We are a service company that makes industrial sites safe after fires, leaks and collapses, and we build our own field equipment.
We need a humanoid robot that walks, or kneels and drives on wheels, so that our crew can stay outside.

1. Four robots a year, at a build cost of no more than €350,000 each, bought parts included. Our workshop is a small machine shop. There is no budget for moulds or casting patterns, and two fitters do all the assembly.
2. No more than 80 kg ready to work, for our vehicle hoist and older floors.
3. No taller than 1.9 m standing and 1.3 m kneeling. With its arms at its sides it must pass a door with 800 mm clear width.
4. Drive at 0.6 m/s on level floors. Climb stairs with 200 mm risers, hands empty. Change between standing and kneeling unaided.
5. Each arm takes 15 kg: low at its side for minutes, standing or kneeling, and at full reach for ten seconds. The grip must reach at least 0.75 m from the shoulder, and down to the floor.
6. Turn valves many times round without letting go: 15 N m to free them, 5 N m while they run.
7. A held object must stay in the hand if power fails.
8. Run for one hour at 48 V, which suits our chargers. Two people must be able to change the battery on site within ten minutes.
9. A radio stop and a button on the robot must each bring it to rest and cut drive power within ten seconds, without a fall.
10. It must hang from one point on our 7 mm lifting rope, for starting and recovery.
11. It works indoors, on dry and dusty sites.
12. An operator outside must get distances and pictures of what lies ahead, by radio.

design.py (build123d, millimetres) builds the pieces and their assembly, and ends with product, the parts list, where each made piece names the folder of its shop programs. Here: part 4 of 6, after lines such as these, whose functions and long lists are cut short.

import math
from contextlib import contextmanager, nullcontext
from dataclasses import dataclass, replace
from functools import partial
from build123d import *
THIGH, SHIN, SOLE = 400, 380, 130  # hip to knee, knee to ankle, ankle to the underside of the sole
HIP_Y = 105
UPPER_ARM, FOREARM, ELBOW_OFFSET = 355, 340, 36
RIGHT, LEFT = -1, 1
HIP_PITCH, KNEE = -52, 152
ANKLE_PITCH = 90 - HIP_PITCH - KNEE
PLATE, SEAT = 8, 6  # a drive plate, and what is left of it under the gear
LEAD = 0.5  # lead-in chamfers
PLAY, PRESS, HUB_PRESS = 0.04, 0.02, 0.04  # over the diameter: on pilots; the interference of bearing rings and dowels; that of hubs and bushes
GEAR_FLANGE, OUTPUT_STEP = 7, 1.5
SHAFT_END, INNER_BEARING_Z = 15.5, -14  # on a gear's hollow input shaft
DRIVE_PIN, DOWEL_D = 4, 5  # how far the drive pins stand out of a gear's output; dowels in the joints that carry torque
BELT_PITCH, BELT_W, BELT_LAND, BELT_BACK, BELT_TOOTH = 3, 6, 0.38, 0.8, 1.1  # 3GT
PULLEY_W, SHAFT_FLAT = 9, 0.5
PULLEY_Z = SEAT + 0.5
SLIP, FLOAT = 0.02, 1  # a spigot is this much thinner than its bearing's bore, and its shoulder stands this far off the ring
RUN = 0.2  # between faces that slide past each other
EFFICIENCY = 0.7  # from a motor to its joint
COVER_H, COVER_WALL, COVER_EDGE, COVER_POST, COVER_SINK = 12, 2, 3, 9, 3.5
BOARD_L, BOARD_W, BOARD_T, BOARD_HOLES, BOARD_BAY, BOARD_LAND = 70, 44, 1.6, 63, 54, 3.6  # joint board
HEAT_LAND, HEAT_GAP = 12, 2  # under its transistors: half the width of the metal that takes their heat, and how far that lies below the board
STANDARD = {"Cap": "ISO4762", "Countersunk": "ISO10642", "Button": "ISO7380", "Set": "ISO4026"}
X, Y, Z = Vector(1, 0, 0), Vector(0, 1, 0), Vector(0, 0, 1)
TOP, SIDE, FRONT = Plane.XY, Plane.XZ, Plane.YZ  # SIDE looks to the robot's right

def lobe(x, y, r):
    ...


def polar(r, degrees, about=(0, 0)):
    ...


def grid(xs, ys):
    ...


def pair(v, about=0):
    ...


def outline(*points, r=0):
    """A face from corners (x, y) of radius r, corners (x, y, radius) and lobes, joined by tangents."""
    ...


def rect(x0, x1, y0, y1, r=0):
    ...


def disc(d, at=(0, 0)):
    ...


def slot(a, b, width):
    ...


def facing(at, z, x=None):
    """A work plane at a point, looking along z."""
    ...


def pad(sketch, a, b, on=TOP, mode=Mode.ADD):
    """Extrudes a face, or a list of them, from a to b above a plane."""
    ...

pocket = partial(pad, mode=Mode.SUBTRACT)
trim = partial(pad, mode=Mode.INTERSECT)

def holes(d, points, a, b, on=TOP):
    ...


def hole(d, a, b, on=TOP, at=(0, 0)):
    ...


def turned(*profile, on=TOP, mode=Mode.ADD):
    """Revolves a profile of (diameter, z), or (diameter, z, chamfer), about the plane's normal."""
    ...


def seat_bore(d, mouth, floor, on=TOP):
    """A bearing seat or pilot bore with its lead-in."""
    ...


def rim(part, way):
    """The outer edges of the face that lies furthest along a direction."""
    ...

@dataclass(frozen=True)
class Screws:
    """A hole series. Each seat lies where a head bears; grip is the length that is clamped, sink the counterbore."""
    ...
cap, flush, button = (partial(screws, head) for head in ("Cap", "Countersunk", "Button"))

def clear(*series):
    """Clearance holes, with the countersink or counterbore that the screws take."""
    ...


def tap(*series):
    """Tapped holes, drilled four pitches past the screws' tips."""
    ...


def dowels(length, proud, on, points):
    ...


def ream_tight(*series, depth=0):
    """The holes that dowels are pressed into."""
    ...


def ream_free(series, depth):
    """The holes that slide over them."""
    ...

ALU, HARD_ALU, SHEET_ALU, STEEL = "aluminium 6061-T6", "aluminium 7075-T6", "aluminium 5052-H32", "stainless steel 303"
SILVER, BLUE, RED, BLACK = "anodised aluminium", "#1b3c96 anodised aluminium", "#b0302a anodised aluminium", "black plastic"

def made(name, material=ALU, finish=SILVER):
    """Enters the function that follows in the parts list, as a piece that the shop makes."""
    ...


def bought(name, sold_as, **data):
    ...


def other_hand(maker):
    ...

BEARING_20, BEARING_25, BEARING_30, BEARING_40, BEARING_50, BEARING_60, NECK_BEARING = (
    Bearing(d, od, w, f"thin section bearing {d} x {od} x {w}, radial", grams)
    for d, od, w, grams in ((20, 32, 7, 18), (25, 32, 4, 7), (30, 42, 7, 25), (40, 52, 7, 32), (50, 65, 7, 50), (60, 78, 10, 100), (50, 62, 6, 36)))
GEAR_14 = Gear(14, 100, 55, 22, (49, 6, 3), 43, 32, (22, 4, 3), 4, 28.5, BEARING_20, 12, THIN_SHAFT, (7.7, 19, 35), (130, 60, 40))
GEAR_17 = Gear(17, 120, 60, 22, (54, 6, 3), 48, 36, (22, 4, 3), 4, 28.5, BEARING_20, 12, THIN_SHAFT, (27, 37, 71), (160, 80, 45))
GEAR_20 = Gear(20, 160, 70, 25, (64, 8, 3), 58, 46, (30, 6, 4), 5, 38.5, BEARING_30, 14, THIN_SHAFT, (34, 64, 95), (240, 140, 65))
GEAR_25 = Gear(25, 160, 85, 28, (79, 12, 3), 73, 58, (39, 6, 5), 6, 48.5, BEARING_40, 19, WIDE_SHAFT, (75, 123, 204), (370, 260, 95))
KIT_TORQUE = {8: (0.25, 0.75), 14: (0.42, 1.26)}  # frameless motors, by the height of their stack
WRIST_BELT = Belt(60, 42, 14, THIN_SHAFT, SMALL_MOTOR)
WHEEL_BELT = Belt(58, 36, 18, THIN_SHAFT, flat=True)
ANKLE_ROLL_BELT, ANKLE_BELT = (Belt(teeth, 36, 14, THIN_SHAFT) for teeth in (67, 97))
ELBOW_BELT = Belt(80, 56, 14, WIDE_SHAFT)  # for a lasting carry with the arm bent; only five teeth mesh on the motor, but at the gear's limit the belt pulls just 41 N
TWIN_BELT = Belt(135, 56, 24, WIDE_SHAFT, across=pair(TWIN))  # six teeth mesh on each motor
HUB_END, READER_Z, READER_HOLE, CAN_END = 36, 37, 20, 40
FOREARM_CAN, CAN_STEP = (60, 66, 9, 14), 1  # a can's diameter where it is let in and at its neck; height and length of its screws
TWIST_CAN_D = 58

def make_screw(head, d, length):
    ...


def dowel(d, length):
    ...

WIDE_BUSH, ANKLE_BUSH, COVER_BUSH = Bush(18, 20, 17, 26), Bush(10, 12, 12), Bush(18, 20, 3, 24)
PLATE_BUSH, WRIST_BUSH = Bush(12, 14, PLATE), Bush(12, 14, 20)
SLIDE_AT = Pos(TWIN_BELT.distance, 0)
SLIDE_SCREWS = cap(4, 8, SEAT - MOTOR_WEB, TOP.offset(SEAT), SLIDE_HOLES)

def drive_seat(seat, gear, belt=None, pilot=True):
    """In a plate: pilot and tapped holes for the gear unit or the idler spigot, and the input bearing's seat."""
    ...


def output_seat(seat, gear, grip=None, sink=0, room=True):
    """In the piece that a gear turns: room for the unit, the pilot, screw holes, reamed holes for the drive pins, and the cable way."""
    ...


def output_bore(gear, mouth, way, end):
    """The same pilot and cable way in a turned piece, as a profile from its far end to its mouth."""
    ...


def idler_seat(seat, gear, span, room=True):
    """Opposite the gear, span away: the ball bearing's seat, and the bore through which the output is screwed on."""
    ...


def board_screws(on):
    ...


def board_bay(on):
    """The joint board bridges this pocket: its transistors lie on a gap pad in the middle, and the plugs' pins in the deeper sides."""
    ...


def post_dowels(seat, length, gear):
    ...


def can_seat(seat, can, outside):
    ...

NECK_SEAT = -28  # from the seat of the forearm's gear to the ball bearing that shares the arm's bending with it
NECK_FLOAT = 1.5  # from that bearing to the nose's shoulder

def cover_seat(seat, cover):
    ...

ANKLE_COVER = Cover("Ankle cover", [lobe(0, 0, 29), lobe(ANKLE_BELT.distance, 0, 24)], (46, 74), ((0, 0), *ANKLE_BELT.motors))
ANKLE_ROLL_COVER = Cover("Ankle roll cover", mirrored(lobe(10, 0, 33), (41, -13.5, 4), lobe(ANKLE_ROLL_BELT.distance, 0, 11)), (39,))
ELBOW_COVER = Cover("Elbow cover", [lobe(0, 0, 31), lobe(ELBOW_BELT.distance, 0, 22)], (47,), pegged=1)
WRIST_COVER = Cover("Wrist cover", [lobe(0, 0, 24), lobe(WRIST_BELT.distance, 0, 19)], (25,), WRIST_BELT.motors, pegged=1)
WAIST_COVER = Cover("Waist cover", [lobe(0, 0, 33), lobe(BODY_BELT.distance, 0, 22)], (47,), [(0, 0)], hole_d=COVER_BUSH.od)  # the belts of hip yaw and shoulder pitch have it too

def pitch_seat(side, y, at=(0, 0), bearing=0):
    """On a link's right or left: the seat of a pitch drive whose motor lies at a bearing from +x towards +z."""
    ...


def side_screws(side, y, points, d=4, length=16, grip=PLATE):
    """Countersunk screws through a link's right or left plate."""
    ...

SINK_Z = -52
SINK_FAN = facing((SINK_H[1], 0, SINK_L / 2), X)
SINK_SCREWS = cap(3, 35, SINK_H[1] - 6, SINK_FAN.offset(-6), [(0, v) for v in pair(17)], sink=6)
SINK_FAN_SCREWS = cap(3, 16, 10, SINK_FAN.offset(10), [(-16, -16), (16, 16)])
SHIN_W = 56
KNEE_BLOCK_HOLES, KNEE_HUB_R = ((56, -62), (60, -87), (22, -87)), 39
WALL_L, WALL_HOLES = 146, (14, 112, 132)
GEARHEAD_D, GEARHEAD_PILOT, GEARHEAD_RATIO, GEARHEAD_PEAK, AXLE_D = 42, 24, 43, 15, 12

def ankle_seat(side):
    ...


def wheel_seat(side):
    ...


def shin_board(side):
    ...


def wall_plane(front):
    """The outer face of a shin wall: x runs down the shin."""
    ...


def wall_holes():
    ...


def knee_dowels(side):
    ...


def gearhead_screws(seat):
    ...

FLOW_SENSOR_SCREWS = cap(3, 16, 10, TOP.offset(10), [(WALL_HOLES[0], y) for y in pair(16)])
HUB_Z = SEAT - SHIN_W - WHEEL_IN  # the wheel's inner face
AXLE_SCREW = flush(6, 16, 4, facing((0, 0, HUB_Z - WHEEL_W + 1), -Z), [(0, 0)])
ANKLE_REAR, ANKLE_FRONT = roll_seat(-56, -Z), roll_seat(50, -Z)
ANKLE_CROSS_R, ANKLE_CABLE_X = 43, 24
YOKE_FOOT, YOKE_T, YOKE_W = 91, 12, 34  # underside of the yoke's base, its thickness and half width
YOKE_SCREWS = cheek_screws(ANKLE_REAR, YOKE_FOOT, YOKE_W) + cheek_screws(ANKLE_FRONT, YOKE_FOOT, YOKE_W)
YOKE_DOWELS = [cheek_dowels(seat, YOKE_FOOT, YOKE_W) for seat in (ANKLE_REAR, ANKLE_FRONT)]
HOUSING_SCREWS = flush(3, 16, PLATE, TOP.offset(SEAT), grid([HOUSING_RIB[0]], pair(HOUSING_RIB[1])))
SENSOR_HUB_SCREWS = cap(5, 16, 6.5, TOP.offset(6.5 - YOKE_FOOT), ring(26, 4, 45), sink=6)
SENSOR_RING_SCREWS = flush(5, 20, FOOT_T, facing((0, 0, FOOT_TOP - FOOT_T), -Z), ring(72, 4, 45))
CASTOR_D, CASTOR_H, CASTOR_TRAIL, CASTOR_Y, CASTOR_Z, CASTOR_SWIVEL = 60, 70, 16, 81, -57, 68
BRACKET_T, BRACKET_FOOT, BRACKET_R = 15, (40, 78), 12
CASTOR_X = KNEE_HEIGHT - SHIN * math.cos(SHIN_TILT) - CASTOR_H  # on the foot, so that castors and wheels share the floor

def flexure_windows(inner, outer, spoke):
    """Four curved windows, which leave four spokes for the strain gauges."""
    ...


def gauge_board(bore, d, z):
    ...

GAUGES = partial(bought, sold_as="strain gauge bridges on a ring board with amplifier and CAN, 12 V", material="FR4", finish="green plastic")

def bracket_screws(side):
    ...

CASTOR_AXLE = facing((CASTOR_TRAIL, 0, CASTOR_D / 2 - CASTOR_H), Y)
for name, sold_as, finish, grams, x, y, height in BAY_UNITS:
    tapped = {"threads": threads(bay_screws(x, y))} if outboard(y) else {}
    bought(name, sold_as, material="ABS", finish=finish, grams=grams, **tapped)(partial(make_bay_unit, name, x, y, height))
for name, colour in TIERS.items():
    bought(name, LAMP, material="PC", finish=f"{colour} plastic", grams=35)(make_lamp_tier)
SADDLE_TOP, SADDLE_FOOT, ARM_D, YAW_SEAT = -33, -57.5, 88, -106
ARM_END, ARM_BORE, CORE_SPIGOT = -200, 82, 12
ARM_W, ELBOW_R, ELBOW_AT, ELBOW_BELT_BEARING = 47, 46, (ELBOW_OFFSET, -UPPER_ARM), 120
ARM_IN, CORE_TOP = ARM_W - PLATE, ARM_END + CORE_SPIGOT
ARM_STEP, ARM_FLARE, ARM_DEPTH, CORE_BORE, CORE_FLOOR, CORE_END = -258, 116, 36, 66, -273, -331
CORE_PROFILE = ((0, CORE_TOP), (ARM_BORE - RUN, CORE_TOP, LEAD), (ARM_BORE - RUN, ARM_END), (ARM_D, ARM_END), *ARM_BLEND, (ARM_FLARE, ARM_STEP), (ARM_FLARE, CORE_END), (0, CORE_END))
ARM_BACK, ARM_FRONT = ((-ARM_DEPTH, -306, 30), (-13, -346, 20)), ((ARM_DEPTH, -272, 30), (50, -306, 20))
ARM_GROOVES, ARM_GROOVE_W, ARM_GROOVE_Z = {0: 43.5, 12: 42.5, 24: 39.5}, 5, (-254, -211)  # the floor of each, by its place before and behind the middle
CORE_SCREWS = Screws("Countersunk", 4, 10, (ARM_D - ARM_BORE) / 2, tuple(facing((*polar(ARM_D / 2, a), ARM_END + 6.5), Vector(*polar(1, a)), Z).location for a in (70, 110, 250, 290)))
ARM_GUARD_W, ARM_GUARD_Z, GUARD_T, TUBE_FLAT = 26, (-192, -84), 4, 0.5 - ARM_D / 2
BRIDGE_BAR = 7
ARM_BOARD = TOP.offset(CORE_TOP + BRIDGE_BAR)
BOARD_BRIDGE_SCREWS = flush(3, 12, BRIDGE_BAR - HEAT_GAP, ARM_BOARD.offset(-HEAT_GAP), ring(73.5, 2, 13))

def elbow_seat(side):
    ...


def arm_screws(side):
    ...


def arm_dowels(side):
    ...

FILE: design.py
@made("Upper arm core")
def make_upper_arm_core():
    """A cone with four flats blends the tube into the elbow's fork."""
    r, wall = ARM_D / 2, ARM_DEPTH - 4
    back = ((-r - 1, CORE_TOP + 1), (-r - 1, ARM_END + 7), (-ARM_DEPTH, ARM_STEP, 60), ARM_BACK[0], (-21.6, CORE_END, 3), (-15, CORE_END, 3), (-10, -321, 4), (-18, -309, 5.5), (-wall, -302, 5.5))
    front = ((26, -288, 5), (31, -301, 4), (44, -292, 4), ARM_FRONT[0], (ARM_DEPTH, ARM_STEP, 30), (r + 1, ARM_END + 7), (r + 1, CORE_TOP + 1))
    with BuildPart() as core:
        turned(*CORE_PROFILE)
        trim(outline(*back, (-wall, CORE_FLOOR, 5.5), (30, CORE_FLOOR, 5.5), *front), *pair(ARM_W), SIDE)
        for s in (RIGHT, LEFT):
            pocket(rect(*pair(ARM_FLARE), CORE_END, ARM_STEP), s * ARM_IN, s * ARM_W, SIDE)
            for x, floor in ARM_GROOVES.items():
                pocket([slot(*grid([at], ARM_GROOVE_Z), ARM_GROOVE_W) for at in {-x, x}], s * floor, s * ARM_W, SIDE)
            holes(4.2, grid((-12, 0, 12), ARM_GROOVE_Z[1:]), s * 28, s * ARM_W, SIDE)  # they air the board
        hole(CORE_BORE, CORE_FLOOR - 6, CORE_TOP)
        tap(CORE_SCREWS, BOARD_BRIDGE_SCREWS, arm_screws(RIGHT), arm_screws(LEFT))
        ream_tight(arm_dowels(RIGHT), arm_dowels(LEFT))
    return core.part


@made("Board bridge")
def make_board_bridge():
    lands = [(x, 0) for x in pair(BOARD_HOLES / 2)]
    with BuildPart() as bridge:
        pad(disc(ARM_BORE - 0.6), -BRIDGE_BAR, -HEAT_GAP, ARM_BOARD)
        trim(rect(*pair(ARM_BORE), *pair(HEAT_LAND + 1)), -BRIDGE_BAR, 0, ARM_BOARD)
        pad([disc(2 * BOARD_LAND, at) for at in lands], -HEAT_GAP, 0, ARM_BOARD)
        holes(3, lands, -BRIDGE_BAR, 0, ARM_BOARD)
        clear(BOARD_BRIDGE_SCREWS)
    return bridge.part


@made("Upper arm plate right")
def make_upper_arm_plate_right():
    top = ARM_STEP - RUN
    with BuildPart() as plate:
        pad(outline((-ARM_DEPTH, top, 3), (ARM_DEPTH, top, 3), *ARM_FRONT, lobe(*ELBOW_AT, ELBOW_R), *ARM_BACK[::-1]), ARM_IN, ARM_W, SIDE)
        chamfer(rim(plate, -Y), 1)
        drive_seat(elbow_seat(RIGHT), GEAR_25, ELBOW_BELT)
        clear(arm_screws(RIGHT))
        ream_free(arm_dowels(RIGHT), 6)
        cover_seat(elbow_seat(RIGHT), ELBOW_COVER)
    return plate.part


@made("Upper arm plate left")
def make_upper_arm_plate_left():
    return other_hand(make_upper_arm_plate_right)


# ================================================================ elbow and forearm
HEAD_END, HEAD_W, HEAD_BOSS = -95, 34, (-ELBOW_OFFSET, -65)
ELBOW_W = ARM_IN - 1
FOREARM_SEAT = HEAD_END - CAN_STEP
ELBOW_CAN = facing((-ELBOW_OFFSET, 0, FOREARM_SEAT), Z)
FOREARM_OUT = facing((0, 0, FOREARM_SEAT), Z)
HEAD_BACK, ELBOW_GUARD_W, ELBOW_GUARD_Z = -ELBOW_OFFSET - 33, 30, (-128, -70)
ELBOW_GUARD_SCREWS = flush(3, 8, GUARD_T, facing((HEAD_BACK - GUARD_T, 0, -78), -X, Y), grid(pair(10.5), [0]))
FOREARM_W, FOREARM_H, WRIST_R, WRIST_AT = 35, 34, 32.5, (0, -FOREARM)
FOREARM_IN, FOREARM_WALL = FOREARM_W - PLATE, 3
NOSE_CONE, NOSE_FLARE, NOSE_END, NOSE_GRIP = (-135, -155), 98, -159, 21  # the round neck flares into the box
NOSE_LUG_X, NOSE_LUG_W, NOSE_LUG_END = (23.5, FOREARM_H - FOREARM_WALL - RUN / 2), 20, -175  # two lugs of the nose reach into the shells
FORK_GAP, FORK_ROOT = 12.5, -306  # half the width of the window in which the wrist swings, and its end
FOREARM_GROOVES, FOREARM_GROOVE_Z = [8.6 * (k - 2.5) for k in range(6)], (-258, -167)
SHELL_SCREWS = cap(4, 16, 8, SIDE.offset(8), grid(pair(25), [-299.5]), sink=FOREARM_W - 8)
SHELL_DOWELS = dowels(12, 5, facing((0, 0, -289), Y), grid(pair(25.5), [0]))  # they put the wrist's gear and its idler on one axis


def wrist_seat(side):
    return pitch_seat(side, FOREARM_W - SEAT, WRIST_AT, 90)


def forearm_board(outer):
    """On the floor of a shell that lies on the right. The two are staggered, and one is turned end for end, so that their plugs miss."""
    return facing((0, -FOREARM_IN, -199 if outer else -211), Y, Z if outer else -Z)


def lug_screws():
    """Of a shell that lies on the right."""
    return Screws("Countersunk", 4, 10, FOREARM_WALL, tuple(facing((s * FOREARM_H, -NOSE_LUG_W / 2, (NOSE_END + NOSE_LUG_END) / 2), X * s).location for s in (-1, 1)))


def elbow_block(side):
    """The hub turns between the upper arm's plates; the head beside it takes the forearm's motor."""
    back, front = HEAD_BACK, -2 * ELBOW_OFFSET - HEAD_BACK
    hub, boss = lobe(0, 0, ELBOW_R - 0.5), [polar(30, 22.5 + 45 * k, HEAD_BOSS) for k in range(2, 8)]
    with BuildPart() as block:
        pad(outline(hub, (-47, -14, 10), (back, -44, 10), (back, HEAD_END), (front, HEAD_END), (front, -48, 6)), *pair(HEAD_W), SIDE)
        pad(outline(hub, (-32, boss[0][1]), *boss, (boss[-1][0], -47), r=3.2), *pair(ELBOW_W), SIDE)
        output_seat(pitch_seat(side, ARM_W - SEAT), GEAR_25)
        idler_seat(pitch_seat(-side, ARM_W - SEAT), GEAR_25, 2 * (ARM_W - SEAT))
        can_seat(ELBOW_CAN, FOREARM_CAN, ELBOW_W)
        hole(48, HEAD_END + CAN_END, -37, at=(-ELBOW_OFFSET, 0))
        hole(22, -37, 6, at=(12 - ELBOW_OFFSET, -3 * side))  # cable way
        for s in (RIGHT, LEFT):
            pocket(rect(*pair(4.5, HEAD_BOSS[0]), *pair(10, HEAD_BOSS[1]), r=3.2), s * (ELBOW_W - 1.5), s * ELBOW_W, SIDE)
        tap(ELBOW_GUARD_SCREWS)
    return block.part


@made("Elbow guard")
def make_elbow_guard():
    """From the back of the elbow it reaches over the forearm's neck."""
    with BuildPart() as guard:
        pad(rect(*pair(ELBOW_GUARD_W / 2), *ELBOW_GUARD_Z, r=3), HEAD_BACK - GUARD_T, HEAD_BACK, FRONT)
        chamfer(rim(guard, -X), 1)
        clear(ELBOW_GUARD_SCREWS)
    return guard.part


@made("Elbow block right")
def make_elbow_block_right():
    return elbow_block(RIGHT)


@made("Elbow block left")
def make_elbow_block_left():
    return elbow_block(LEFT)


def nose_profile():
    """The journal slides through the ball bearing until it seats on the gear; no shoulder meets the ring."""
    top, shoulder, neck = FOREARM_SEAT - GEAR_17.length + OUTPUT_STEP, FOREARM_SEAT + NECK_SEAT - NECK_BEARING.width - NECK_FLOAT, FOREARM_CAN[1]
    journal = NECK_BEARING.bore - SLIP
    return (*output_bore(GEAR_17, top, -1, NOSE_LUG_END), (journal, top, LEAD), (journal, shoulder), (neck, shoulder),
            (neck, NOSE_CONE[0]), (NOSE_FLARE, NOSE_CONE[1]), (NOSE_FLARE, NOSE_LUG_END))


@made("Forearm nose")
def make_forearm_nose():
    floor = FOREARM_SEAT - GEAR_17.length - NOSE_GRIP
    with BuildPart() as nose:
        turned(*nose_profile())
        trim(rect(*pair(FOREARM_H), *pair(FOREARM_W), r=2.5), NOSE_END, FOREARM_SEAT)
        pad([rect(s * NOSE_LUG_X[0], s * NOSE_LUG_X[1], *pair(NOSE_LUG_W), r=2) for s in (-1, 1)], NOSE_LUG_END, NOSE_END)
        pocket(rect(*pair(NOSE_LUG_X[0]), *pair(FOREARM_IN + 2), r=12), NOSE_END, floor)
        output_seat(FOREARM_OUT, GEAR_17, NOSE_GRIP, room=False)
        tap(lug_screws(), lug_screws().moved(Rot(0, 0, 180)))
    return nose.part


def forearm_shell(outer):
    """Half of the forearm with one cheek of the wrist's closed fork, as it lies on the right."""
    inside, motor, seat = FOREARM_H - FOREARM_WALL, WRIST_BELT.distance - FOREARM, wrist_seat(RIGHT)
    both = lambda *half: (*half, *((-x, *rest) for x, *rest in half[-2::-1]))
    with BuildPart() as shell:
        pad(outline(*both((FOREARM_H, NOSE_END), (FOREARM_H, -262, 40), (WRIST_R, -290, 40), lobe(*WRIST_AT, WRIST_R))), 0, FOREARM_W, SIDE)
        chamfer([edge for edge in rim(shell, -Y) if edge.center().Z < NOSE_END - 1], 1.5)
        pocket(outline(*both((inside, NOSE_END), (inside, -262, 40), (inside - 1, -283, 6.2), (19, -283, 3), (17, -296, 6.2), lobe(0, motor - 0.5, 14.2))), 0, FOREARM_IN, SIDE)
        pocket(rect(*pair(FOREARM_H), -FOREARM - WRIST_R, FORK_ROOT), 0, FORK_GAP, SIDE)
        pocket(rect(*pair(25), -276, -252, r=6.2), FOREARM_IN, FOREARM_IN + 4, SIDE)
        pocket([slot(*grid([x], FOREARM_GROOVE_Z), 4.5) for x in FOREARM_GROOVES], FOREARM_W - 1.5, FOREARM_W, SIDE)
        seat_bore(GEAR_17.od + PLAY, FORK_GAP + SEAT - FOREARM_W, 0, seat)
        drive_seat(seat, GEAR_17, WRIST_BELT, pilot=False)
        board_bay(forearm_board(outer))
        cover_seat(seat, WRIST_COVER)
        clear(lug_screws())
        if outer:
            clear(SHELL_SCREWS)
            ream_tight(SHELL_DOWELS)
        else:
            holes(SHELL_SCREWS.d, [tuple(at.position)[::2] for at in SHELL_SCREWS.seats], 0, 11, SIDE)
            holes(DOWEL_D + PRESS, [tuple(at.position)[::2] for at in SHELL_DOWELS.seats], 0, SHELL_DOWELS.proud + 2, SIDE)
    return shell.part


@made("Forearm outer shell")
def make_forearm_outer_shell():
    return forearm_shell(True)


@made("Forearm inner shell")
def make_forearm_inner_shell():
    return forearm_shell(False)


# ================================================================ wrist and hand (from the wrist's centre)
WRIST_FOOT, WRIST_WAY, HAND_SEAT = (-44, -39), (0, 1.5), -76
WRIST_DRUM, WRIST_TONGUE, SENSOR_D, NECK_D = 60, 17, 60, 49  # a drum fills the fork, and a tongue joins it to the sensor
HAND_DRIVE = facing((0, 0, HAND_SEAT), -Z, -Y)
SENSOR_END = HAND_SEAT + GEAR_14.length - OUTPUT_STEP
NECK_END = HAND_SEAT + GEAR_FLANGE + 3.5  # short of the heads of the gear's screws
WRIST_SENSOR_SCREWS = flush(3, 12, 5, TOP.offset(WRIST_FOOT[1]), [polar(26, a) for a in (57, 123, 237, 303)])
SPOKE_Z, SPOKE_D, SPOKE_W = (-53, -49), (36, 45), 4  # the wrist sensor's flexures
SENSOR_SINK = SPOKE_Z[1] - HAND_SEAT - GEAR_14.length - GEAR_14.web

@made("Wrist block", HARD_ALU)
def make_wrist_block():
    seat, half, (under, over) = FOREARM_W - SEAT, FORK_GAP - 0.5, WRIST_FOOT
    with BuildPart() as block:
        pad(disc(SENSOR_D), under, over)
        pad(disc(WRIST_DRUM), *pair(half), SIDE)
        pad(rect(*pair(WRIST_TONGUE), over, 0), *pair(half), SIDE)
        fillet([e for e in block.edges().filter_by(Axis.Y) if abs(abs(e.center().X) - WRIST_TONGUE) < 0.01 and e.center().Z < -1], 4.2)
        pad(disc(40), GEAR_17.gap - seat, 0, SIDE)
        hole(GEAR_17.body + 2, seat - GEAR_17.length + OUTPUT_STEP, half, SIDE)
        output_seat(pitch_seat(RIGHT, seat), GEAR_17, room=False)
        idler_seat(pitch_seat(LEFT, seat), GEAR_17, 2 * seat, room=False)
        hole(WRIST_BUSH.od, under, 0, at=WRIST_WAY)
        for s in (-1, 1):
            holes(3, grid(pair(6), [-31]), s * (WRIST_TONGUE - 7), s * WRIST_TONGUE, FRONT)
        clear(WRIST_SENSOR_SCREWS)
    return block.part


@made("Wrist force sensor", HARD_ALU)
def make_wrist_force_sensor():
    """Below its ring a thinner neck reaches over the gear."""
    (hub, rim_bore), (under, over) = SPOKE_D, SPOKE_Z
    with BuildPart() as sensor:
        turned((0, SENSOR_END), (hub, SENSOR_END), (hub, under), (rim_bore, under), (rim_bore, NECK_END), (NECK_D, NECK_END), (NECK_D, SENSOR_END - 1), (SENSOR_D, SENSOR_END - 1),
               (SENSOR_D, WRIST_FOOT[0]), (rim_bore + 0.5, WRIST_FOOT[0]), (rim_bore + 0.5, over), (0, over))
        pocket(flexure_windows(hub + 0.4, rim_bore - 0.4, SPOKE_W), SENSOR_END, WRIST_FOOT[0])
        output_seat(HAND_DRIVE, GEAR_14, sink=SENSOR_SINK, room=False)
        tap(WRIST_SENSOR_SCREWS)
    return sensor.part


GAUGES("Wrist gauge board", grams=2)(partial(gauge_board, SPOKE_D[0] - 3, SPOKE_D[1], SPOKE_Z[1]))  # on the spokes

# Palm and fingers are drawn on the hand's side: u counts forward from the wrist's centre, and v up, along the hand's x
HAND_SIDE = facing((0, 0, 0), -Y, -Z)
PALM_U, PALM_H, PALM_W, PALM_EDGE = (-HAND_SEAT - GEAR_FLANGE, 144), 45, 33, 3
PALM_STEP, PALM_DECK = 113, 30.5  # from here on its top lies as low as the floor of the pocket for the lead screw
CAN_U, RING_ROOM = CAN_END - HAND_SEAT, (46, 126)  # the motor can ends here; diameter and end of the room for the slip ring
PALM_SCREW_AT, PALM_SET_AT = (86, 9.5), (106, 16)
PALM_PAD_V, PALM_PAD_Y, PALM_PAD_W, PALM_PAD_T = (-38, 1), 19, 19, 3

# Two fingers lie above and one below. Each has a broad channel for a proximal phalanx, in which a crossed link curls the distal one as the finger shuts.
# Links tie all three to one motor, so they don't wrap round a shape each by itself
FINGER_W, FINGER_SLOT, FINGER_WEB, LINK_T, COUPLER_T, EYE_PLAY = 17, 11, 3, 5, 6, 0.05
AXLE_PIN, KNUCKLE_PIN, CORNER_PIN, LEVER_PIN, ANCHOR_PIN = (5, 60), (4, 16), (5, 16), (3, 10), (3, 28)
CROSS_PIN, LUG_PIN, COUPLER_EYE = (6, 26), (6, 16), 10  # the coupler's pins, between the upper fingers and in the lower one, bear the whole drive when that one is blocked
LEVER, LEVER_BEARING, ANCHOR = 11, 147, 12.5  # the link's pin on the distal phalanx, and how far its anchor lies from the axle
TONGUE_W, TONGUE_END, GRIP_FACE, GRIP_PAD = FINGER_SLOT - 2 * RUN, 9.5, -4, (11, 40, 15, 2)  # rubber from, to, wide and thick


@dataclass(frozen=True)
class Finger:
    """Shut. Its proximal phalanx has a frame of its own: the origin on the axle, x along its back, and y out of the grip."""
    hand: int  # 1 above the palm's axis, -1 below
    ys: tuple
    pivot: tuple
    back: float  # bearings of the proximal's back, the distal phalanx and the link's anchor, from u towards v
    distal: float
    anchor_bearing: float
    own_knuckle: tuple
    own_lug: tuple  # for the coupler

    def place(self, own):
        return polar(own[1] * self.hand, self.back + 90, polar(own[0], self.back, self.pivot))

    @property
    def knuckle(self):
        return self.place(self.own_knuckle)

    @property
    def lug(self):
        return self.place(self.own_lug)

    @property
    def anchor(self):
        return polar(ANCHOR, self.anchor_bearing, self.pivot)

    @property
    def lever(self):
        return polar(LEVER, self.distal + LEVER_BEARING * self.hand, self.knuckle)


UPPER = Finger(1, pair(18.5), (137, 22), -45, -107, -90, (40, 14), polar(12, 18))
LOWER = Finger(-1, (0,), (135, -34), 0, 78, 62, (36, 2), polar(12.5, 155))
CORNER = (-10, 27)  # on an upper finger: the knuckle link's pin
UPPER_SHAPE = (lobe(0, 0, 6.5), lobe(*UPPER.own_knuckle, 7), (42, 27, 3), (24, 38, 3), (-11, 38, 3), (-21, 27, 3))
LOWER_SHAPE = (lobe(0, 0, 6.5), lobe(*LOWER.own_knuckle, 7), (40, 13, 3), (28, 21, 3), (2, 21, 3), lobe(*LOWER.own_lug, 5.5))
DISTAL_SHAPE = (lobe(0, 0, 5.5), (TONGUE_END, GRIP_FACE), (42, GRIP_FACE, 1), (47, 4, 1.5), (17, 13, 4), (-2, 12.5, 4), lobe(*polar(LEVER, LEVER_BEARING), 4))

# The motor lies on the palm, and turns a lead screw under it. The nut's two pins push the knuckle links, and these the corners of the upper fingers; a coupler turns the lower one.
# At the peak the upper fingers have 28 N m, and each side of the grip presses with over 100 N at its tips: the rubber holds 15 kg, and the screw keeps the fingers shut without current
GRIP_FORCE, GRIP_SPEED, GRIP_LEAD, GRIP_SCREW, GRIP_STROKE = (650, 1300), 25, 1, 6, 28
GRIP_MOTOR = (f"lead screw actuator 24 mm, folded: brushless motor 48 V 60 W with encoder, planetary and spur gears 12 to 1, thrust bearing, self-locking screw {GRIP_SCREW} x {GRIP_LEAD}, "
              f"guided bronze nut with trunnions, {GRIP_FORCE[0]} N, {GRIP_FORCE[1]} N peak, {GRIP_SPEED} mm/s")
NUT_AT, NUT_L, NUT_PIN, GRIP_CASE_W, GRIP_CASE_T = (107.5, PALM_DECK + 5), 8, 5, 9.5, 6.5
NUT_ENDS = (NUT_AT[0] - GRIP_STROKE - NUT_L / 2, NUT_AT[0] + NUT_L / 2)  # the faces that stop it
GRIP_BAY, GRIP_LID = NUT_ENDS[0] - 3, (90, PALM_H - 1.5)  # where the pocket begins; the end and the underside of the actuator's plate that shuts it
GRIP_MOTOR_V = PALM_H + 13.5
GRIP_AXIS, GRIP_MOTOR_AXIS = (facing((v, 0, 0), -Z) for v in (NUT_AT[1], GRIP_MOTOR_V))
GRIP_MOTOR_SCREWS = cap(4, 8, 3, FRONT.offset(PALM_DECK + 3), grid(pair(5), [-122]))
BAY_W = UPPER.ys[1] + FINGER_W / 2 + RUN


def palm_screws(side):
    """They go into the motor can."""
    u, v = PALM_SCREW_AT
    return side_screws(side, PALM_W, grid(pair(v), [-u]), 4, 16, 6)


def palm_set_screws(side):
    """Their tips bear on the can's other end."""
    u, v = PALM_SET_AT
    tip = math.sqrt((TWIST_CAN_D / 2) ** 2 - (v - 2) ** 2)
    return Screws("Set", 4, 6, 0, tuple(facing((x, side * (tip + 6), -u), Y * side).location for x in pair(v)))


@made("Palm")
def make_palm():
    """Each finger has a slot of its own, so that axles and anchor pins are short between the walls."""
    (rear, front), half = PALM_U, FINGER_W / 2 + RUN
    with BuildPart() as palm:
        pad(outline((rear, -PALM_H, 5), (front, -PALM_H, 4), (front, PALM_DECK, 4), (PALM_STEP, PALM_DECK, 5.2), (PALM_STEP, PALM_H, 5), (rear, PALM_H, 8)), *pair(PALM_W), HAND_SIDE)
        fillet([*rim(palm, Y), *rim(palm, -Y)], PALM_EDGE)
        pocket(rect(*pair(BAY_W), -front, -GRIP_BAY, r=4.2), PALM_DECK, PALM_H, FRONT)
        seat_bore(TWIST_CAN_D + PLAY, -rear, -CAN_U)
        hole(RING_ROOM[0], -RING_ROOM[1], -CAN_U)
        slots = [rect(3, PALM_H, *pair(half, y), r=4.2) for y in UPPER.ys] + [rect(-PALM_H - 5, -16, *pair(half), r=4.2)]
        pocket(slots, -front, -CAN_U)
        pocket(rect(*pair(PALM_H), *pair(COUPLER_T / 2 + RUN)), -front, -RING_ROOM[1])
        holes(AXLE_PIN[0] - PRESS, [f.pivot for f in (UPPER, LOWER)], *pair(PALM_W), HAND_SIDE)
        holes(ANCHOR_PIN[0] - PRESS, [f.anchor for f in (UPPER, LOWER)], *pair(PALM_W), HAND_SIDE)
        holes(4, grid(PALM_SET_AT[:1], pair(PALM_SET_AT[1])), *pair(PALM_W), HAND_SIDE)
        holes(GRIP_MOTOR_SCREWS.d, [tuple(at.position)[1:] for at in GRIP_MOTOR_SCREWS.seats], 20, PALM_DECK, FRONT)
        clear(palm_screws(RIGHT), palm_screws(LEFT))
    return palm.part


@made("Palm pad", "rubber", "black rubber")
def make_palm_pad():
    with BuildPart() as rubber:
        pad(rect(*PALM_PAD_V, *pair(PALM_PAD_W / 2), r=3), -PALM_U[1] - PALM_PAD_T, -PALM_U[1])
    return rubber.part


def proximal(finger, shape):
    back = max(p[1] for p in shape)
    with BuildPart() as part:
        pad(outline(*shape), *pair(FINGER_W / 2))
        pocket(rect(-30, 50, -10, back - FINGER_WEB), *pair(FINGER_SLOT / 2))
        hole(AXLE_PIN[0] + EYE_PLAY, *pair(FINGER_W / 2))
        hole(KNUCKLE_PIN[0] - PRESS, *pair(FINGER_W / 2), at=finger.own_knuckle)
        hole(LUG_PIN[0] - PRESS, *pair(FINGER_W / 2), at=finger.own_lug)
    return part.part


@made("Upper proximal phalanx", HARD_ALU)
def make_upper_proximal_phalanx():
    with BuildPart() as part:
        add(proximal(UPPER, UPPER_SHAPE))
        hole(CORNER_PIN[0] - PRESS, *pair(FINGER_W / 2), at=CORNER)
    return part.part


@made("Lower proximal phalanx", HARD_ALU)
def make_lower_proximal_phalanx():
    return proximal(LOWER, LOWER_SHAPE)


@made("Distal phalanx", HARD_ALU)
def make_distal_phalanx():
    """From the knuckle along x; it grips towards -y. Its forked tongue lies in the proximal phalanx."""
    with BuildPart() as part:
        pad(outline(*DISTAL_SHAPE), *pair(FINGER_W / 2))
        for s in (-1, 1):
            pocket(rect(-20, TONGUE_END, *pair(20)), s * TONGUE_W / 2, s * FINGER_W / 2)
        pocket(rect(-20, 4, *pair(20)), *pair(LINK_T / 2 + RUN))
        hole(KNUCKLE_PIN[0] + EYE_PLAY, *pair(FINGER_W / 2))
        hole(LEVER_PIN[0] - PRESS, *pair(FINGER_W / 2), at=polar(LEVER, LEVER_BEARING))
    return part.part


@made("Finger pad", "rubber", "black rubber")
def make_finger_pad():
    start, end, width, thickness = GRIP_PAD
    with BuildPart() as grip:
        pad(rect(start, end, *pair(width / 2), r=2), -GRIP_FACE, thickness - GRIP_FACE, SIDE)
    return grip.part


def link_bar(a, b, thickness, pin, waist, eye):
    ends = [(0, 0), (math.dist(a, b), 0)]
    with BuildPart() as bar:
        pad(slot(*ends, waist), *pair(thickness / 2))
        pad([disc(eye, end) for end in ends], *pair(thickness / 2))
        holes(pin + EYE_PLAY, ends, *pair(thickness / 2))
    return bar.part


@made("Upper finger link", HARD_ALU)
def make_upper_finger_link():
    return link_bar(UPPER.anchor, UPPER.lever, LINK_T, LEVER_PIN[0], 5, 6.6)


@made("Lower finger link", HARD_ALU)
def make_lower_finger_link():
    return link_bar(LOWER.anchor, LOWER.lever, LINK_T, LEVER_PIN[0], 5, 6.6)


@made("Finger coupler", HARD_ALU)
def make_finger_coupler():
    return link_bar(UPPER.lug, LOWER.lug, COUPLER_T, CROSS_PIN[0], 6, COUPLER_EYE)


@made("Knuckle link", HARD_ALU)
def make_knuckle_link():
    ends = [(0, 0), (math.dist(NUT_AT, UPPER.place(CORNER)), 0)]
    with BuildPart() as bar:
        pad(slot(*ends, 9), *pair(TONGUE_W / 2))
        holes(NUT_PIN + EYE_PLAY, ends, *pair(TONGUE_W / 2))
    return bar.part


@bought("Grip motor", GRIP_MOTOR, material="steel", finish="bright steel", grams=205)
def make_grip_motor():
    """The gear case in front leads down to the screw; the rib under the motor guides the nut."""
    (rear, front), (lid_end, lid) = NUT_ENDS, GRIP_LID
    with BuildPart() as motor:
        turned((0, 74), (24, 74), (24, 106, 1), (14, 106), (14, front), (0, front), on=GRIP_MOTOR_AXIS)
        pad(outline((PALM_DECK, -GRIP_CASE_W), lobe(GRIP_MOTOR_V, 0, GRIP_CASE_W), (PALM_DECK, GRIP_CASE_W)), -front - GRIP_CASE_T, -front)
        pad(rect(front, RING_ROOM[1], PALM_DECK, PALM_DECK + GRIP_MOTOR_SCREWS.grip), *pair(GRIP_CASE_W), HAND_SIDE)
        pad([rect(rear, front, lid, GRIP_MOTOR_V - 6), rect(GRIP_BAY, rear, PALM_DECK, PALM_H)], *pair(5), HAND_SIDE)
        pad(rect(*pair(BAY_W - RUN), -lid_end, -GRIP_BAY, r=4.2), lid, PALM_H, FRONT)
        hole(GRIP_SCREW + 0.1, rear - 2, front + 5, GRIP_AXIS)
        clear(GRIP_MOTOR_SCREWS)
    return motor.part


@bought("Grip screw", GRIP_MOTOR, material="steel", finish="grey steel", grams=9)
def make_grip_screw():
    with BuildPart() as screw:
        pad(disc(GRIP_SCREW), NUT_ENDS[0] - 1.9, NUT_ENDS[1] + 4.9, GRIP_AXIS)
    return screw.part


@bought("Grip encoder", GRIP_MOTOR, material="PA6", finish=BLACK, grams=20)
def make_grip_encoder():
    with BuildPart() as encoder:
        turned((0, 74), (26, 74), (26, 47, 4), (0, 47), on=GRIP_MOTOR_AXIS)
    return encoder.part


@bought("Grip output", GRIP_MOTOR, material="bronze", finish="brass", grams=20)
def make_grip_output():
    with BuildPart() as nut:
        pad(rect(*pair(NUT_L / 2, NUT_AT[0]), PALM_DECK + 0.5, GRIP_LID[1] - 0.05), *pair(UPPER.ys[1] - FINGER_SLOT / 2), HAND_SIDE)
        pad(disc(NUT_PIN, NUT_AT), *pair(UPPER.ys[1] + TONGUE_W / 2), HAND_SIDE)
        hole(GRIP_SCREW + 0.1, *NUT_ENDS, GRIP_AXIS)
    return nut.part


# ================================================================ putting it together
PLACES = {}
BODIES, JOINTS, COUPLES, LOOPS, DRIVES, JOINS, CABLES, TOOLS, WHEELS, BUMPERS, STOPS = {}, [], [], [], [], [], [], [], [], [], []
ORDER = [[]]
HERE = Location()


def spot(at):
    return at.location if isinstance(at, Plane) else at


@dataclass(frozen=True)
class Link:
    """A body and its frame in the kneeling pose."""
    name: str
    place: Location

    def point(self, p, on=HERE):
        return (self.place * spot(on) * Pos(*p)).position

    def way(self, v, on=HERE):
        return self.point(v, on) - self.point((0, 0, 0), on)

    def hinge(self, joint, body, at, axis, angle=0, limits=None):
        """The next link; limits count from standing, like the angle."""
        entry = {"name": joint, "type": "hinge", "on": self.name, "moves": body, "at": self.point(at), "axis": self.way(axis)}
        JOINTS.append(entry | ({"range": [limit - angle for limit in limits]} if limits else {}))
        return Link(body, self.place * Pos(*at) * Location((0, 0, 0), tuple(axis), angle))

    def rotor(self, name, seat):
        """A shaft that spins about a plane's normal; its pieces are placed in this link's frame."""
        self.hinge(name, name, seat.origin, seat.z_dir)
        return Link(name, self.place)

    def set(self, piece, at=HERE):
        PLACES.setdefault(piece, []).append(self.place * spot(at))
        copy = f"{piece}-{len(PLACES[piece])}"
        BODIES.setdefault(self.name, []).append(copy)
        return copy

    def put(self, piece, at=HERE, way=Z, travel=60):
        """Places a copy, and makes that the next step; it comes from that way of its own frame."""
        copy = self.set(piece, at)
        step([copy], self.way(way, at), travel)
        return copy

    def fasten(self, series, at=HERE, travel=0, past=None):
        """past: screws inside a piece are brought in from there, across their axis."""
        name = series.name
        bought(name, f"{STANDARD[series.head]} M{series.d}x{series.length}", finish="black steel")(partial(make_screw, series.head, series.d, series.length))
        ways = {}
        for seat in series.seats:
            way = self.way(Z, spot(at) * seat)
            ways.setdefault(tuple(round(v, 4) for v in way), []).append(self.set(name, spot(at) * seat))
        for way, copies in ways.items():
            if past:
                ORDER[-1].append({"put": copies, "path": [Vector(way) * travel, self.way(past.normalized()) * past.length]})
            else:
                step(copies, way, travel or series.length + series.sink + 2)

    def pin(self, series, holder):
        """Presses dowels into a copy."""
        ways = {}
        for seat in series.seats:
            copy = self.set(dowel(DOWEL_D, series.length), seat * Pos(0, 0, series.proud - series.length))
            ways.setdefault(tuple(round(v, 4) for v in self.way(Z, seat)), []).append(copy)
            join(copy, holder, "press")
        for way, copies in ways.items():
            step(copies, way, series.length + 8)

    def screw_on(self, piece, series, at=HERE, way=Z):
        copy = self.put(piece, at, way)
        self.fasten(series, at)
        return copy


def step(copies, way, travel=60):
    ORDER[-1].append({"put": copies, "from": way, "travel": travel})


@contextmanager
def aside(name, way, travel=80):
    """What is put inside this block is built on the bench, and goes on as one."""
    ORDER.append([])
    yield
    steps = ORDER.pop()
    ORDER[-1].append({"group": name, "steps": steps})
    step([f"@{name}"], way, travel)


def last(piece):
    return f"{piece}-{len(PLACES[piece])}"


def join(a, b, how):
    JOINS.append([a, b, how])


def put_bearing(bearing, outer_link, inner_link, at, way=Z, travel=30):
    """Gives the outer and the inner ring. at lies in the outer link's frame."""
    outer = outer_link.set(f"{bearing.name} outer ring", at)
    inner = Link(inner_link.name, outer_link.place).set(f"{bearing.name} inner ring", at)
    step([outer, inner], outer_link.way(way, at), travel)
    return outer, inner


def fit_bearing(bearing, holder, outer_link, inner_link, at, way=Z, travel=30):
    """Presses a bearing into its holder; gives the inner ring."""
    outer, inner = put_bearing(bearing, outer_link, inner_link, at, way, travel)
    join(outer, holder, "press")
    return inner


@contextmanager
def gear_unit(joint, gear, carrier, seat, plate, driven, out, sleeve=None):
    """A strain wave unit with its input shaft, screwed to a plate. out is the seat as the driven link has it.
    The shaft goes in first. Inside this block it takes its pulley or hub, with an anvil under its other end; then the gear slides over it."""
    shaft = carrier.rotor(f"{joint} input", seat)
    plate_ring = fit_bearing(gear.shaft.bearing, plate, carrier, shaft, seat, -Z)
    with aside(f"{joint} wave generator", carrier.way(-Z, seat)):
        generator = shaft.put(f"Wave generator {gear.name}", seat)
        outer, inner = put_bearing(gear.shaft.bearing, driven, shaft, out.offset(INNER_BEARING_Z), -Z)
    for race in (plate_ring, inner):
        join(race, generator, "press")
    yield shaft, generator
    with aside(f"{joint} gear", carrier.way(-Z, seat)):
        flexspline = driven.set(f"Flexspline {gear.name}", out)
        step([carrier.set(f"Circular spline {gear.name}", seat), flexspline], Z)
        if sleeve:  # against an anvil in the empty cup
            join(driven.put(sleeve, out.offset(-gear.length), -Z, 70), flexspline, "press")
        carrier.put(f"Gear seal {gear.size}", seat.location * Pos(0, 0, -0.35))
    join(outer, flexspline, "glue")  # medium retaining compound on the degreased seat keeps the ring from creeping; a puller parts it
    carrier.fasten(gear.flange_screws(seat))
    parent, axis = next((j["on"], j["axis"]) for j in JOINTS if j["name"] == joint)
    sense = round(axis.dot(carrier.way(Z, seat))) * (-1 if parent == carrier.name else 1)
    COUPLES.append({"follows": shaft.name, "drive": joint, "ratio": sense * gear.ratio, "between": [generator, flexspline], "unit": True})


def pulley_places(seat, belt):
    """The large pulley's and each motor's, turned into mesh with the belt."""
    return [seat.location * Pos(*centre, PULLEY_Z) * Rot(0, 0, start + math.degrees(-run % BELT_PITCH / r)) for run, centre, r, start, _ in belt.stations(belt.distance)[0]]


def fit_pulley(seat, belt, shaft, journal):
    large = shaft.put(belt.pulleys[0], pulley_places(seat, belt)[0], travel=20)
    join(large, journal, "glue" if belt.flat else "press")  # on a flat, which carries the torque, medium retaining compound keeps it on
    return large


def belt_stage(joint, carrier, seat, belt, shaft, large):
    """Motors, their pulleys and the belt to an input shaft's large pulley; gives each motor's case and rotor."""
    motor, pairs, meshed, paired = belt.motor, [], pulley_places(seat, belt), belt is TWIN_BELT
    with aside(f"{joint} motors", carrier.way(-Z, seat), 30) if paired else nullcontext():
        if paired:
            carrier.put("Motor slide", seat.location * SLIDE_AT)
        for k, centre in enumerate(belt.motors):
            at = seat.location * Pos(*centre)
            spindle = carrier.rotor(f"{joint} motor" + " 2" * k, Plane(at))
            pairs.append([carrier.set(f"Motor {motor.watts} W", at), spindle.set(f"Motor rotor {motor.watts} W", meshed[k + 1] * Pos(0, 0, -PULLEY_Z))])
            step([*pairs[-1], carrier.set(f"Motor encoder {motor.watts} W", at)], carrier.way(-Z, seat), 30)
            carrier.fasten(motor.screws(seat, centre))
            small = spindle.put(belt.pulleys[1], meshed[k + 1], travel=20)
            join(small, pairs[-1][1], "glue")  # medium retaining compound, which a puller parts; the flat carries the torque
            COUPLES.append({"follows": spindle.name, "drive": shaft.name, "between": [small, large]})
    if paired:
        carrier.fasten(SLIDE_SCREWS, seat.location * SLIDE_AT)
    band = carrier.set(f"Belt {belt.teeth} teeth", seat.offset(PULLEY_Z + PULLEY_W / 2))
    ORDER[-1].append({"put": [band], "in_place": "wound"})  # laid over the pulleys with the motor slid in, then tensioned
    for couple in COUPLES[-len(pairs):]:
        couple["belt"] = band
    return pairs


def drive(joint, by, rated, peak, speed):
    DRIVES.append({"joint": joint, "by": by, "rated": rated, "peak": peak, "speed": speed})


def geared(gear, torque):
    """Rated and peak torque at the joint: what the motors give through the gear, up to what the gear bears for ever and at every start and stop.
    The boards limit the current to that peak, so the gear's momentary torque is left for a fall or a blow."""
    return [min(limit, math.floor(t * gear.ratio * EFFICIENCY)) for t, limit in zip(torque, gear.torque)]


def belt_drive(joint, gear, belt, speed, carrier, seat, plate, driven, out, sleeve=None):
    with gear_unit(joint, gear, carrier, seat, plate, driven, out, sleeve) as (shaft, generator):
        large = fit_pulley(seat, belt, shaft, generator)
    motors = belt_stage(joint, carrier, seat, belt, shaft, large)
    drive(joint, motors[0], *geared(gear, belt.torque), speed)  # of paired motors the first is named, and both give the torque
    return [case for case, _ in motors]


def inline_drive(joint, gear, stack, speed, carrier, seat, housing, driven, out, sleeve="Long sleeve"):
    with gear_unit(joint, gear, carrier, seat, housing, driven, out, sleeve) as (shaft, generator):
        hub = shaft.put("Rotor hub", seat, travel=130)
    by = [carrier.set(f"Stator 50x{stack}", seat), shaft.set(f"Rotor 50x{stack}", seat)]
    step(by, carrier.way(Z, seat), 130)
    sensor = [shaft.set("Encoder ring", seat), carrier.set("Encoder reader", seat)]
    step(sensor, carrier.way(Z, seat), 130)
    join(hub, generator, "press")
    for a, b in ((by[0], housing), (by[1], hub), (sensor[0], hub), (sensor[1], housing)):
        join(a, b, "glue")
    drive(joint, by, *geared(gear, KIT_TORQUE[stack]), speed)


def idler_bearing(gear, block_link, block, seat, fork):
    fit_bearing(gear.idler, block, block_link, fork, seat.offset(-gear.gap - gear.idler.width))


def fit_spigot(gear, fork, seat):
    fork.put(f"Spigot {gear.idler.bore}", seat, -Z)
    fork.fasten(gear.spigot_screws, seat)


def fit_bush(link, bush, holder, at):
    join(link.put(bush.name, at, travel=bush.length + 4), holder, "press")


def fit_post(link, piece, length, out, gear=GEAR_25):
    """On the gear that was fitted last."""
    with aside(f"{link.name} post", link.way(-Z, out)):
        shaft = link.put(piece, out)
        link.pin(post_dowels(out, length, gear), shaft)
    join(shaft, last(f"Flexspline {gear.name}"), "press")
    return shaft


def fit_cover(link, cover, seat):
    link.screw_on(cover.name, cover.screws(), seat)


def fit_bushed_cover(name, link, seat):
    with aside(f"{name} cover", link.way(Z, seat)):
        fit_bush(link, COVER_BUSH, link.put(WAIST_COVER.name, seat), seat.offset(SEAT + COVER_H))
    link.fasten(WAIST_COVER.screws(seat))


def fit_board(link, plate, on):
    join(link.put("Gap pad", on, travel=20), plate, "glue")
    link.put("Joint board", on, travel=20)
    link.fasten(board_screws(on))


HAND = {RIGHT: "right", LEFT: "left"}


def over(side, axis=X):
    """Turns a piece that was drawn for the right side half round, for the left."""
    return Location((0, 0, 0), tuple(axis), 90 + 90 * side)


def turned_over(side, plane, axis=X):
    return Plane(over(side, axis) * plane.location)


def motor_clamp(thigh, seat, motors):
    at = seat.location * Pos(TWIN_BELT.distance, 0, SINK_Z)
    halves = [thigh.put(half, at, -Z, 80) for half in ("Motor clamp jaw", "Motor clamp")]
    thigh.fasten(SINK_SCREWS, at)
    for half, motor in grid(halves, motors):
        join(half, motor, "clamp")
    thigh.put("Motor fan", at * SINK_FAN.location, travel=12)
    thigh.fasten(SINK_FAN_SCREWS, at)


def build_foot(name, side, foot):
    with aside(f"{name} foot plate", foot.way(-Z)):
        base = foot.put("Ankle base")
        fit_bush(foot, ANKLE_BUSH, base, Pos(ANKLE_CABLE_X, 0, YOKE_T - YOKE_FOOT))
        with aside(f"{name} ankle sensor", foot.way(-Z)):
            join(foot.put("Ankle force sensor"), foot.put("Ankle gauge board"), "glue")
        foot.fasten(SENSOR_HUB_SCREWS)
        plate = foot.screw_on("Foot plate", SENSOR_RING_SCREWS, way=-Z)
        middle = Pos(CASTOR_X - BRACKET_T / 2, 0, 0)
        foot.put("Castor bracket", middle * over(side, Z) * middle.inverse())
        foot.fasten(bracket_screws(side))
        join(foot.put("Sole", way=-Z), plate, "glue")
        stem = facing((CASTOR_X, side * CASTOR_Y, CASTOR_Z), -X, -Z).location * Rot(0, 0, -side * CASTOR_SWIVEL)
        hood = foot.rotor(f"{name} castor swivel", Plane(stem))
        axle = stem * CASTOR_AXLE.location
        rollers = hood.rotor(f"{name} castor wheels", Plane(axle))
        step([foot.set("Castor stem", stem), hood.set("Castor hood", stem), rollers.set("Castor rollers", axle)], foot.way(X))
    for series in YOKE_DOWELS:
        foot.pin(series, base)
    foot.fasten(YOKE_SCREWS)


def build_wheel(name, side, shin):
    """The gearhead goes on the outer plate; its belt drive follows on the inner one."""
    seat = wheel_seat(-side)
    wheel, sun = shin.rotor(f"{name} wheel", seat), shin.rotor(f"{name} wheel input", seat)
    JOINTS[-2]["axis"] = shin.way(Y)
    output, journal = wheel.set("Gearhead output", seat), sun.set("Gearhead sun shaft", pulley_places(seat, WHEEL_BELT)[0] * Pos(0, 0, -PULLEY_Z))
    step([shin.set("Gearhead case", seat), output, journal], shin.way(Z, seat))
    shin.fasten(gearhead_screws(wheel_seat(side)))
    hub_at = seat.location * Pos(0, 0, HUB_Z) * Rot(180, 0, 0)
    with aside(f"{name} knee wheel", shin.way(Y * side)):
        hub = wheel.put("Wheel hub", hub_at)
        tyre = wheel.put("Tyre", hub_at)
    join(tyre, hub, "glue")
    wheel.put("Axle cap", hub_at)
    wheel.fasten(AXLE_SCREW, seat)
    COUPLES.append({"follows": sun.name, "drive": wheel.name, "ratio": -side * GEARHEAD_RATIO, "between": [journal, output], "unit": True})
    WHEELS.append([wheel.name, tyre])
    return sun, journal

def build_shin(name, side, shin, cross, foot):
    outer, inner, seat = HAND[side], HAND[-side], SHIN_W - SEAT
    pitch_out, roll_out = turned_over(side, pitch_seat(RIGHT, seat)), turned_over(side, ANKLE_REAR)
    with aside(f"{name} shin", shin.way(Y * -side), 150):
        block = cross.put("Ankle cross", over(side))
        with aside(f"{name} ankle rear cheek", cross.way(-X)):
            cheek = foot.put("Ankle rear cheek", ANKLE_REAR)
            belt_drive(f"{name} ankle roll", GEAR_20, ANKLE_ROLL_BELT, 150, foot, ANKLE_REAR, cheek, cross, roll_out)
        cross.fasten(GEAR_20.output_screws(roll_out))
        idler_bearing(GEAR_20, cross, block, ANKLE_FRONT, foot)
        foot.put("Ankle housing", way=X, travel=110)
        foot.fasten(HOUSING_SCREWS, ANKLE_REAR)
        with aside(f"{name} ankle front cheek", cross.way(X)):
            foot.put("Ankle front cheek", ANKLE_FRONT)
            fit_spigot(GEAR_20, foot, ANKLE_FRONT)
        foot.fasten(HOUSING_SCREWS, ANKLE_FRONT)
        build_foot(name, side, foot)
        fit_cover(foot, ANKLE_ROLL_COVER, ANKLE_REAR)
        with aside(f"{name} outer shin", shin.way(Y * side), 120):
            plate = shin.put(f"Shin plate {outer}")
            belt_drive(f"{name} ankle pitch", GEAR_20, ANKLE_BELT, 200, shin, ankle_seat(side), plate, cross, pitch_out)
            fit_board(shin, plate, shin_board(side))
            with aside(f"{name} knee block", shin.way(Y * -side)):
                knee = shin.put(f"Knee block {outer}")
                for s in HAND:
                    shin.pin(knee_dowels(s), knee)
            with aside(f"{name} shin back", shin.way(Y * -side)):
                wall = shin.put("Shin wall", wall_plane(0))
                rest = shin.put("Knee rest", wall_plane(0))
            join(rest, wall, "glue")
            with aside(f"{name} shin front", shin.way(Y * -side)):
                fit_bush(shin, PLATE_BUSH, shin.put("Shin wall", wall_plane(1)), wall_plane(1).location * Pos(WALL_HOLES[0], 0))
                shin.screw_on("Flow sensor", FLOW_SENSOR_SCREWS, wall_plane(1))
            shin.fasten(side_screws(side, SHIN_W, KNEE_BLOCK_HOLES, 5))
            shin.fasten(side_screws(side, SHIN_W, wall_holes(), 3))
            fit_cover(shin, ANKLE_COVER, ankle_seat(side))
            sun, journal = build_wheel(name, side, shin)
        cross.fasten(GEAR_20.output_screws(pitch_out))
        idler_bearing(GEAR_20, cross, block, pitch_seat(-side, seat), shin)
        with aside(f"{name} inner shin", shin.way(Y * -side), 120):
            plate = shin.put(f"Shin plate {inner}")
            fit_spigot(GEAR_20, shin, ankle_seat(-side))
            fit_board(shin, plate, shin_board(-side))
            motors = belt_stage(f"{name} wheel", shin, wheel_seat(-side), WHEEL_BELT, sun, fit_pulley(wheel_seat(-side), WHEEL_BELT, sun, journal))
            belt_steps = [ORDER[-1].pop(-5), ORDER[-1].pop()]  # the large pulley and the belt wait for the gearhead
        shin.fasten(side_screws(-side, SHIN_W, KNEE_BLOCK_HOLES, 5))
        shin.fasten(side_screws(-side, SHIN_W, wall_holes(), 3))
        shin.fasten(gearhead_screws(wheel_seat(-side)))
        ORDER[-1].extend(belt_steps)
        drive(f"{name} wheel", motors[0], math.floor(WHEEL_BELT.torque[0] * GEARHEAD_RATIO * EFFICIENCY), GEARHEAD_PEAK, 700)
        fit_cover(shin, WRIST_COVER, wheel_seat(-side))
        fit_cover(shin, ANKLE_COVER, ankle_seat(-side))
    BUMPERS.append([rest, last("Thigh back panel")])
    return knee


def leg_links(side, pelvis):
    """Each range is that of the joint alone: the controller keeps the legs off each other, and the thigh off the yoke where pitch and roll add up."""
    name = HAND[side]
    yoke = pelvis.hinge(f"{name} hip yaw", f"{name} hip yoke", (0, side * HIP_Y, 0), Z * side, 0, (-60, 60))
    hip = yoke.hinge(f"{name} hip roll", f"{name} hip cross", (0, 0, 0), X * side, 0, (-30, 45))
    thigh = hip.hinge(f"{name} hip pitch", f"{name} thigh", (0, 0, 0), Y, HIP_PITCH, (-105, 45))  # until the front panel nears the yoke
    shin = thigh.hinge(f"{name} knee", f"{name} shin", (0, 0, -THIGH), Y, KNEE, (0, 155))  # until the thigh lies on its rest
    ankle = shin.hinge(f"{name} ankle pitch", f"{name} ankle cross", (0, 0, -SHIN), Y, ANKLE_PITCH, (-95, 90))  # at -92 the soles and the knee wheels share the floor
    foot = ankle.hinge(f"{name} ankle roll", f"{name} foot", (0, 0, 0), X * side, 0, (-35, 35))  # until the housing nears the shin
    return yoke, hip, thigh, shin, ankle, foot
